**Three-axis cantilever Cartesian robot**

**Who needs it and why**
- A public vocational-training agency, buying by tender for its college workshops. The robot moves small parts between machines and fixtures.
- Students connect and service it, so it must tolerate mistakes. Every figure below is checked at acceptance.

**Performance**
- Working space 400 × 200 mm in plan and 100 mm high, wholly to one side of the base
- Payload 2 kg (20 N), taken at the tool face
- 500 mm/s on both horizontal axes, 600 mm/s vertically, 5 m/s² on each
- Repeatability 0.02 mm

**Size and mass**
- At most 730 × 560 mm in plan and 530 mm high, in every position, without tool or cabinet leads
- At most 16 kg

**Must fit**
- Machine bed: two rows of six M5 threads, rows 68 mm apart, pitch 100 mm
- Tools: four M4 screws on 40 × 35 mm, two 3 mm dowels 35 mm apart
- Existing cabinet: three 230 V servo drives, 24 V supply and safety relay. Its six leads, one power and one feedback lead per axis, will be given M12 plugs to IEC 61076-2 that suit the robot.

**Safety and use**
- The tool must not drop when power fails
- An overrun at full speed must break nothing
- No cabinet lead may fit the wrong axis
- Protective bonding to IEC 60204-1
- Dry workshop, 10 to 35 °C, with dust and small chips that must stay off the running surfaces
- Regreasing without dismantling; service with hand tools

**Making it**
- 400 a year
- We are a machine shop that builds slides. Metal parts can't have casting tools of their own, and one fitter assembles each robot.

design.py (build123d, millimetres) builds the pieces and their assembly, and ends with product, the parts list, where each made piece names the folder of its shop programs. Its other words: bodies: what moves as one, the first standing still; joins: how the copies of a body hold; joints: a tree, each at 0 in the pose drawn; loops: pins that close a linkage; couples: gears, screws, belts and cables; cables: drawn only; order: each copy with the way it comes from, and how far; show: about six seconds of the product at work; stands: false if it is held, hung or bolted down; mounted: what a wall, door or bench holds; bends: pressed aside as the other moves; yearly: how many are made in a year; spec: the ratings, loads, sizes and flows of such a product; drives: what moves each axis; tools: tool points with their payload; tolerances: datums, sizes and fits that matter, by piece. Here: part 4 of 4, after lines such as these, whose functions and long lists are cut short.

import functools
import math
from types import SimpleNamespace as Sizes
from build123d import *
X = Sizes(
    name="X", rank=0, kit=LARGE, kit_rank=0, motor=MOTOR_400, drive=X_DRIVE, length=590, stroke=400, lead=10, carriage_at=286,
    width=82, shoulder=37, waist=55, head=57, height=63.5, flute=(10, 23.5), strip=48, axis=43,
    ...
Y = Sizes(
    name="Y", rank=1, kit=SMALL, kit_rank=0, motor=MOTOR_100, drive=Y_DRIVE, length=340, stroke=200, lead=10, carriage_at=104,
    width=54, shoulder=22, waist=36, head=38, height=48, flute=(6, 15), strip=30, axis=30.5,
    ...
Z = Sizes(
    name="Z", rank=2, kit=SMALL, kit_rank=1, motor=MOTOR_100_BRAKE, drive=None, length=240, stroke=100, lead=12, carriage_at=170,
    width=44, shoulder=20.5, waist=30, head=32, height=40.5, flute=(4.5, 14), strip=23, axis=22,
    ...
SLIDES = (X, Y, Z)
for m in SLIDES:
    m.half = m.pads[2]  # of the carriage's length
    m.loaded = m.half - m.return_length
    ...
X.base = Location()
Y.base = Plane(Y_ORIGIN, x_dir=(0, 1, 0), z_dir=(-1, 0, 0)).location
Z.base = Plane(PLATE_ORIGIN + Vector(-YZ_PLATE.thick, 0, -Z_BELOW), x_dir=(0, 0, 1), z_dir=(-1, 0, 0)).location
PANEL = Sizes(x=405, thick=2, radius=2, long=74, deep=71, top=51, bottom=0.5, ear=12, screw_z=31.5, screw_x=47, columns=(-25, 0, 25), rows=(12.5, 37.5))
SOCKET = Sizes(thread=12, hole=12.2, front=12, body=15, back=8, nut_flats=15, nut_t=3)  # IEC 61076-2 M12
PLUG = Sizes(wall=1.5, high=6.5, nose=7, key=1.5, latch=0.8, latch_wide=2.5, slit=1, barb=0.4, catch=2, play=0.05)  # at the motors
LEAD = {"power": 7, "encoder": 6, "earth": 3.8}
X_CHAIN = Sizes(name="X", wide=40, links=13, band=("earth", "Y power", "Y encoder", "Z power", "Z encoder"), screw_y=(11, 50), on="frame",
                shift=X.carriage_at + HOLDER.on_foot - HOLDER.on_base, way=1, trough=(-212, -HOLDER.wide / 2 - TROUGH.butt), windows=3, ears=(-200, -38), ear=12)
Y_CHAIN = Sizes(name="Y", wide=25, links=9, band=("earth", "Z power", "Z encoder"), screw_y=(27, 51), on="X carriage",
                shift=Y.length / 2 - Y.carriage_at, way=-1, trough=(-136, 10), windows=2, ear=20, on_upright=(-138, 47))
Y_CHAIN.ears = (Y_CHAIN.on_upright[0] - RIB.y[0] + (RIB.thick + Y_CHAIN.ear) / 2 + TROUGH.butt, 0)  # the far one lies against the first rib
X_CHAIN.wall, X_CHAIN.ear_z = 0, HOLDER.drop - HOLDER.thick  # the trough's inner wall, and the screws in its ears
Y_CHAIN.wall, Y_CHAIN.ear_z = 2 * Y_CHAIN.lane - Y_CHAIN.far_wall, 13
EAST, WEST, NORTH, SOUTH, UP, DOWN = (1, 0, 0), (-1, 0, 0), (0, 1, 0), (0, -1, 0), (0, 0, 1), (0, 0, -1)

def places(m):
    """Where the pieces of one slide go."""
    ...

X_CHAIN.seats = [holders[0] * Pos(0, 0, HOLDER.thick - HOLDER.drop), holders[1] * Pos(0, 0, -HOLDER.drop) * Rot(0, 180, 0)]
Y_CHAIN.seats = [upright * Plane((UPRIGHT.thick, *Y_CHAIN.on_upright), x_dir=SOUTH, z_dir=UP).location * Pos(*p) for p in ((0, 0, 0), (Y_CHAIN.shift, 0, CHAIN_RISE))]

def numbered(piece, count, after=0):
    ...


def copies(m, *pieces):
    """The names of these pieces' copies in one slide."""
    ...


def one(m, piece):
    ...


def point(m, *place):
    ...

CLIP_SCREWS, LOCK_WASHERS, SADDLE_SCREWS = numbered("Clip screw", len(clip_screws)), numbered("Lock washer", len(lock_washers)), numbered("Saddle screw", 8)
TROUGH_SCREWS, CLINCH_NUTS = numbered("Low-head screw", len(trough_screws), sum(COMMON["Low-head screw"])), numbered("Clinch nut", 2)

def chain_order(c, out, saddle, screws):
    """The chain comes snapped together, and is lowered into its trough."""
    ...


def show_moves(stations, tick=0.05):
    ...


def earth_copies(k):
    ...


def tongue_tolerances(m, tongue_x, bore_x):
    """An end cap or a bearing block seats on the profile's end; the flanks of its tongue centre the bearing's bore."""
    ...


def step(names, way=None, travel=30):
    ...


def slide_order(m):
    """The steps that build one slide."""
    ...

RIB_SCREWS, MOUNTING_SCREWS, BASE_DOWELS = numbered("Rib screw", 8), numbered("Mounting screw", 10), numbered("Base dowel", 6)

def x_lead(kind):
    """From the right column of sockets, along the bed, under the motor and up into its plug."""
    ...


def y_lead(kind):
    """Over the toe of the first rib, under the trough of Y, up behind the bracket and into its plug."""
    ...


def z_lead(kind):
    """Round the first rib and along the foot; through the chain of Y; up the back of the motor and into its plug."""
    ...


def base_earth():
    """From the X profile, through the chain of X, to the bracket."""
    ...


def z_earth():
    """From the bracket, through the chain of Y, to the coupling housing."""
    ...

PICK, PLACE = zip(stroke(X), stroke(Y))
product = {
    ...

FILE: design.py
    # The strip is flat when free, and no spring. Only deflectors, cover and wipers press it; carriage and stoppers pass under the wave that travels with them
    "bends": [[one(m, "strip"), name] for m in SLIDES for name in copies(m, "carriage", "Deflector", "carriage cover", "wiper") + copies(m, "Stopper ball")[:2]],
    "tolerances": {"Z end cap": tongue_tolerances(Z, Z.idle_tongue / 2, Z.floating_at + Z.kit.floating_width / 2),
                   "Z bearing block": tongue_tolerances(Z, -Z.drive_tongue / 2, Z.block / 2)},
    "tools": [{"on": "Z carriage-1", "at": point(Z, Z.carriage_at, 0, Z.table), "payload_kg": 2}],
    # The cabinet holds three servo drives, the controller and a 24 V supply; its cables end at the six sockets and an earth screw on the base.
    # Rails: 230 V mains, through a 6 A breaker, to the drives, which trip on a motor's overload;
    # 24 V, 2 A, fused, to the brake and the safety relay; 5 V, 0.3 A, from each drive to its encoder.
    # X motor: 400 W drive, 2.6 A rated and 7.8 A peak; X power socket to X power plug.
    # Y and Z motors: 100 W drives, 1.1 A rated and 3.3 A peak; Y and Z power sockets to Y and Z power plugs.
    # Power leads: three phases and earth, 4 x 0.75 mm2, screened, for continuous flexing; they hold nothing else.
    # Encoders: multi-turn absolute, serial, to the drives' feedback inputs; X, Y and Z encoder sockets to X, Y and Z encoder plugs; screened pairs.
    # Z brake: 24 V 0.3 A from the drive's brake output, on a screened pair of 0.34 mm2 in the Z encoder lead.
    # Earth: each motor by the core in its power lead. The cabinet's own earth wire goes under Earth screw-5 on the X profile; wires of 2.5 mm2 go on
    # from there to the bracket (screws 1 and 2) and to the coupling housing (3 and 4), each on a serrated washer. The faces on which foot, ribs, upright,
    # Y profile, housing, blocks, Z profile, plate and holders bear on each other, and all threads, are masked in anodising, and so conduct.
    # The two-channel stop button at the cabinet trips the safety relay: the drives stop, the Z brake closes, and torque is removed.
    # The leads bend only in the two energy chains, on 7.5 diameters or more.
    "cables": [{"d": LEAD[kind], "finish": "black rubber", "through": lead(kind)} for lead in (x_lead, y_lead, z_lead) for kind in ("power", "encoder")]
    + [{"d": LEAD["earth"], "finish": "green plastic", "through": wire()} for wire in (base_earth, z_earth)],
    "order": [
        *slide_order(X),
        {"group": "Y slide", "steps": slide_order(Y)},
        {"group": "Z slide", "steps": slide_order(Z)},
        {"group": "bracket", "steps": [
            step(["Bracket foot-1"]), step(numbered("Upright dowel", 2), UP), step(["Bracket upright-1"], UP), step(numbered("Upright screw", 5), DOWN),
            step(numbered("Bracket rib", 2), UP, 70), step(RIB_SCREWS[:4], DOWN), step(RIB_SCREWS[4:], WEST), step(BASE_DOWELS[:2], WEST)]},
        step(numbered("Foot dowel", 2), UP), step(["@bracket"], UP), step(numbered("Foot screw", 4), UP, 80),
        step(["@Y slide"], WEST, 80), step(MOUNTING_SCREWS[:6], EAST),
        {"group": "Z on its plate", "steps": [step(["YZ plate-1"]), step(BASE_DOWELS[4:], EAST), step(BASE_DOWELS[2:4], WEST), step(["@Z slide"], WEST), step(MOUNTING_SCREWS[6:], EAST)]},
        step(numbered("YZ plate dowel", 2), WEST), step(["@Z on its plate"], WEST), step(numbered("YZ plate screw", 4), WEST, 70),
        {"group": "sockets", "steps": [
            step(["Socket panel-1"]),
            *[{"put": [f"{m.name} {row} socket-1" for m in SLIDES], "path": [[0, -SOCKET.front - 2, 0], [0, 0, -PANEL.top]]} for row in ("encoder", "power")],
            step(numbered("Socket nut", 6), NORTH, 15)]},
        *[step([name], way, 15) for k, way in enumerate((NORTH, UP, UP, EAST, NORTH)) for name in earth_copies(k + 1)],
        step(["@sockets"], NORTH), step(numbered("Band holder", 2), NORTH), step(LOCK_WASHERS[:6], NORTH), step(CLIP_SCREWS[:6], NORTH),
        step(["X chain trough-1"], NORTH), step(LOCK_WASHERS[12:], NORTH), step(TROUGH_SCREWS, NORTH),
        step(["Wide clip-1"], UP), step(LOCK_WASHERS[6:7], UP), step(CLIP_SCREWS[6:7], UP),
        {"group": "trough of Y", "steps": [step(["Y chain trough-1"]), step(CLINCH_NUTS, DOWN, 10)]},
        step(["@trough of Y"], EAST, 70), step(["Wide clip-2", "Chain arm-1"], EAST), step(LOCK_WASHERS[7:12], EAST), step(CLIP_SCREWS[7:], EAST),
        *chain_order(X_CHAIN, NORTH, "Band saddle", SADDLE_SCREWS[:4]), *chain_order(Y_CHAIN, EAST, "Narrow saddle", SADDLE_SCREWS[4:]),
        *[step(copies(m, f"{kind} plug"), [round(v, 4) for v in Plane(plug).z_dir], PLUG.nose + 2) for m in SLIDES for kind, plug in places(m).plugs.items()]],
    "show": show_moves([(*PICK, 0, 1.2), (*PICK, -Z.stroke, 0.6), (*PICK, 0, 0.6), (*PLACE, 0, 1.6), (*PLACE, -Z.stroke, 0.6), (*PLACE, 0, 0.6), (0, 0, 0, 1.2)]),
    "stands": False, "mounted": ["X profile-1"],
    "spec": {"grams": 12000,
             "loads": [{"on": "Z carriage-1", "newtons": 20, "way": list(DOWN), "at": point(Z, Z.carriage_at, 0, Z.table)}]},
}
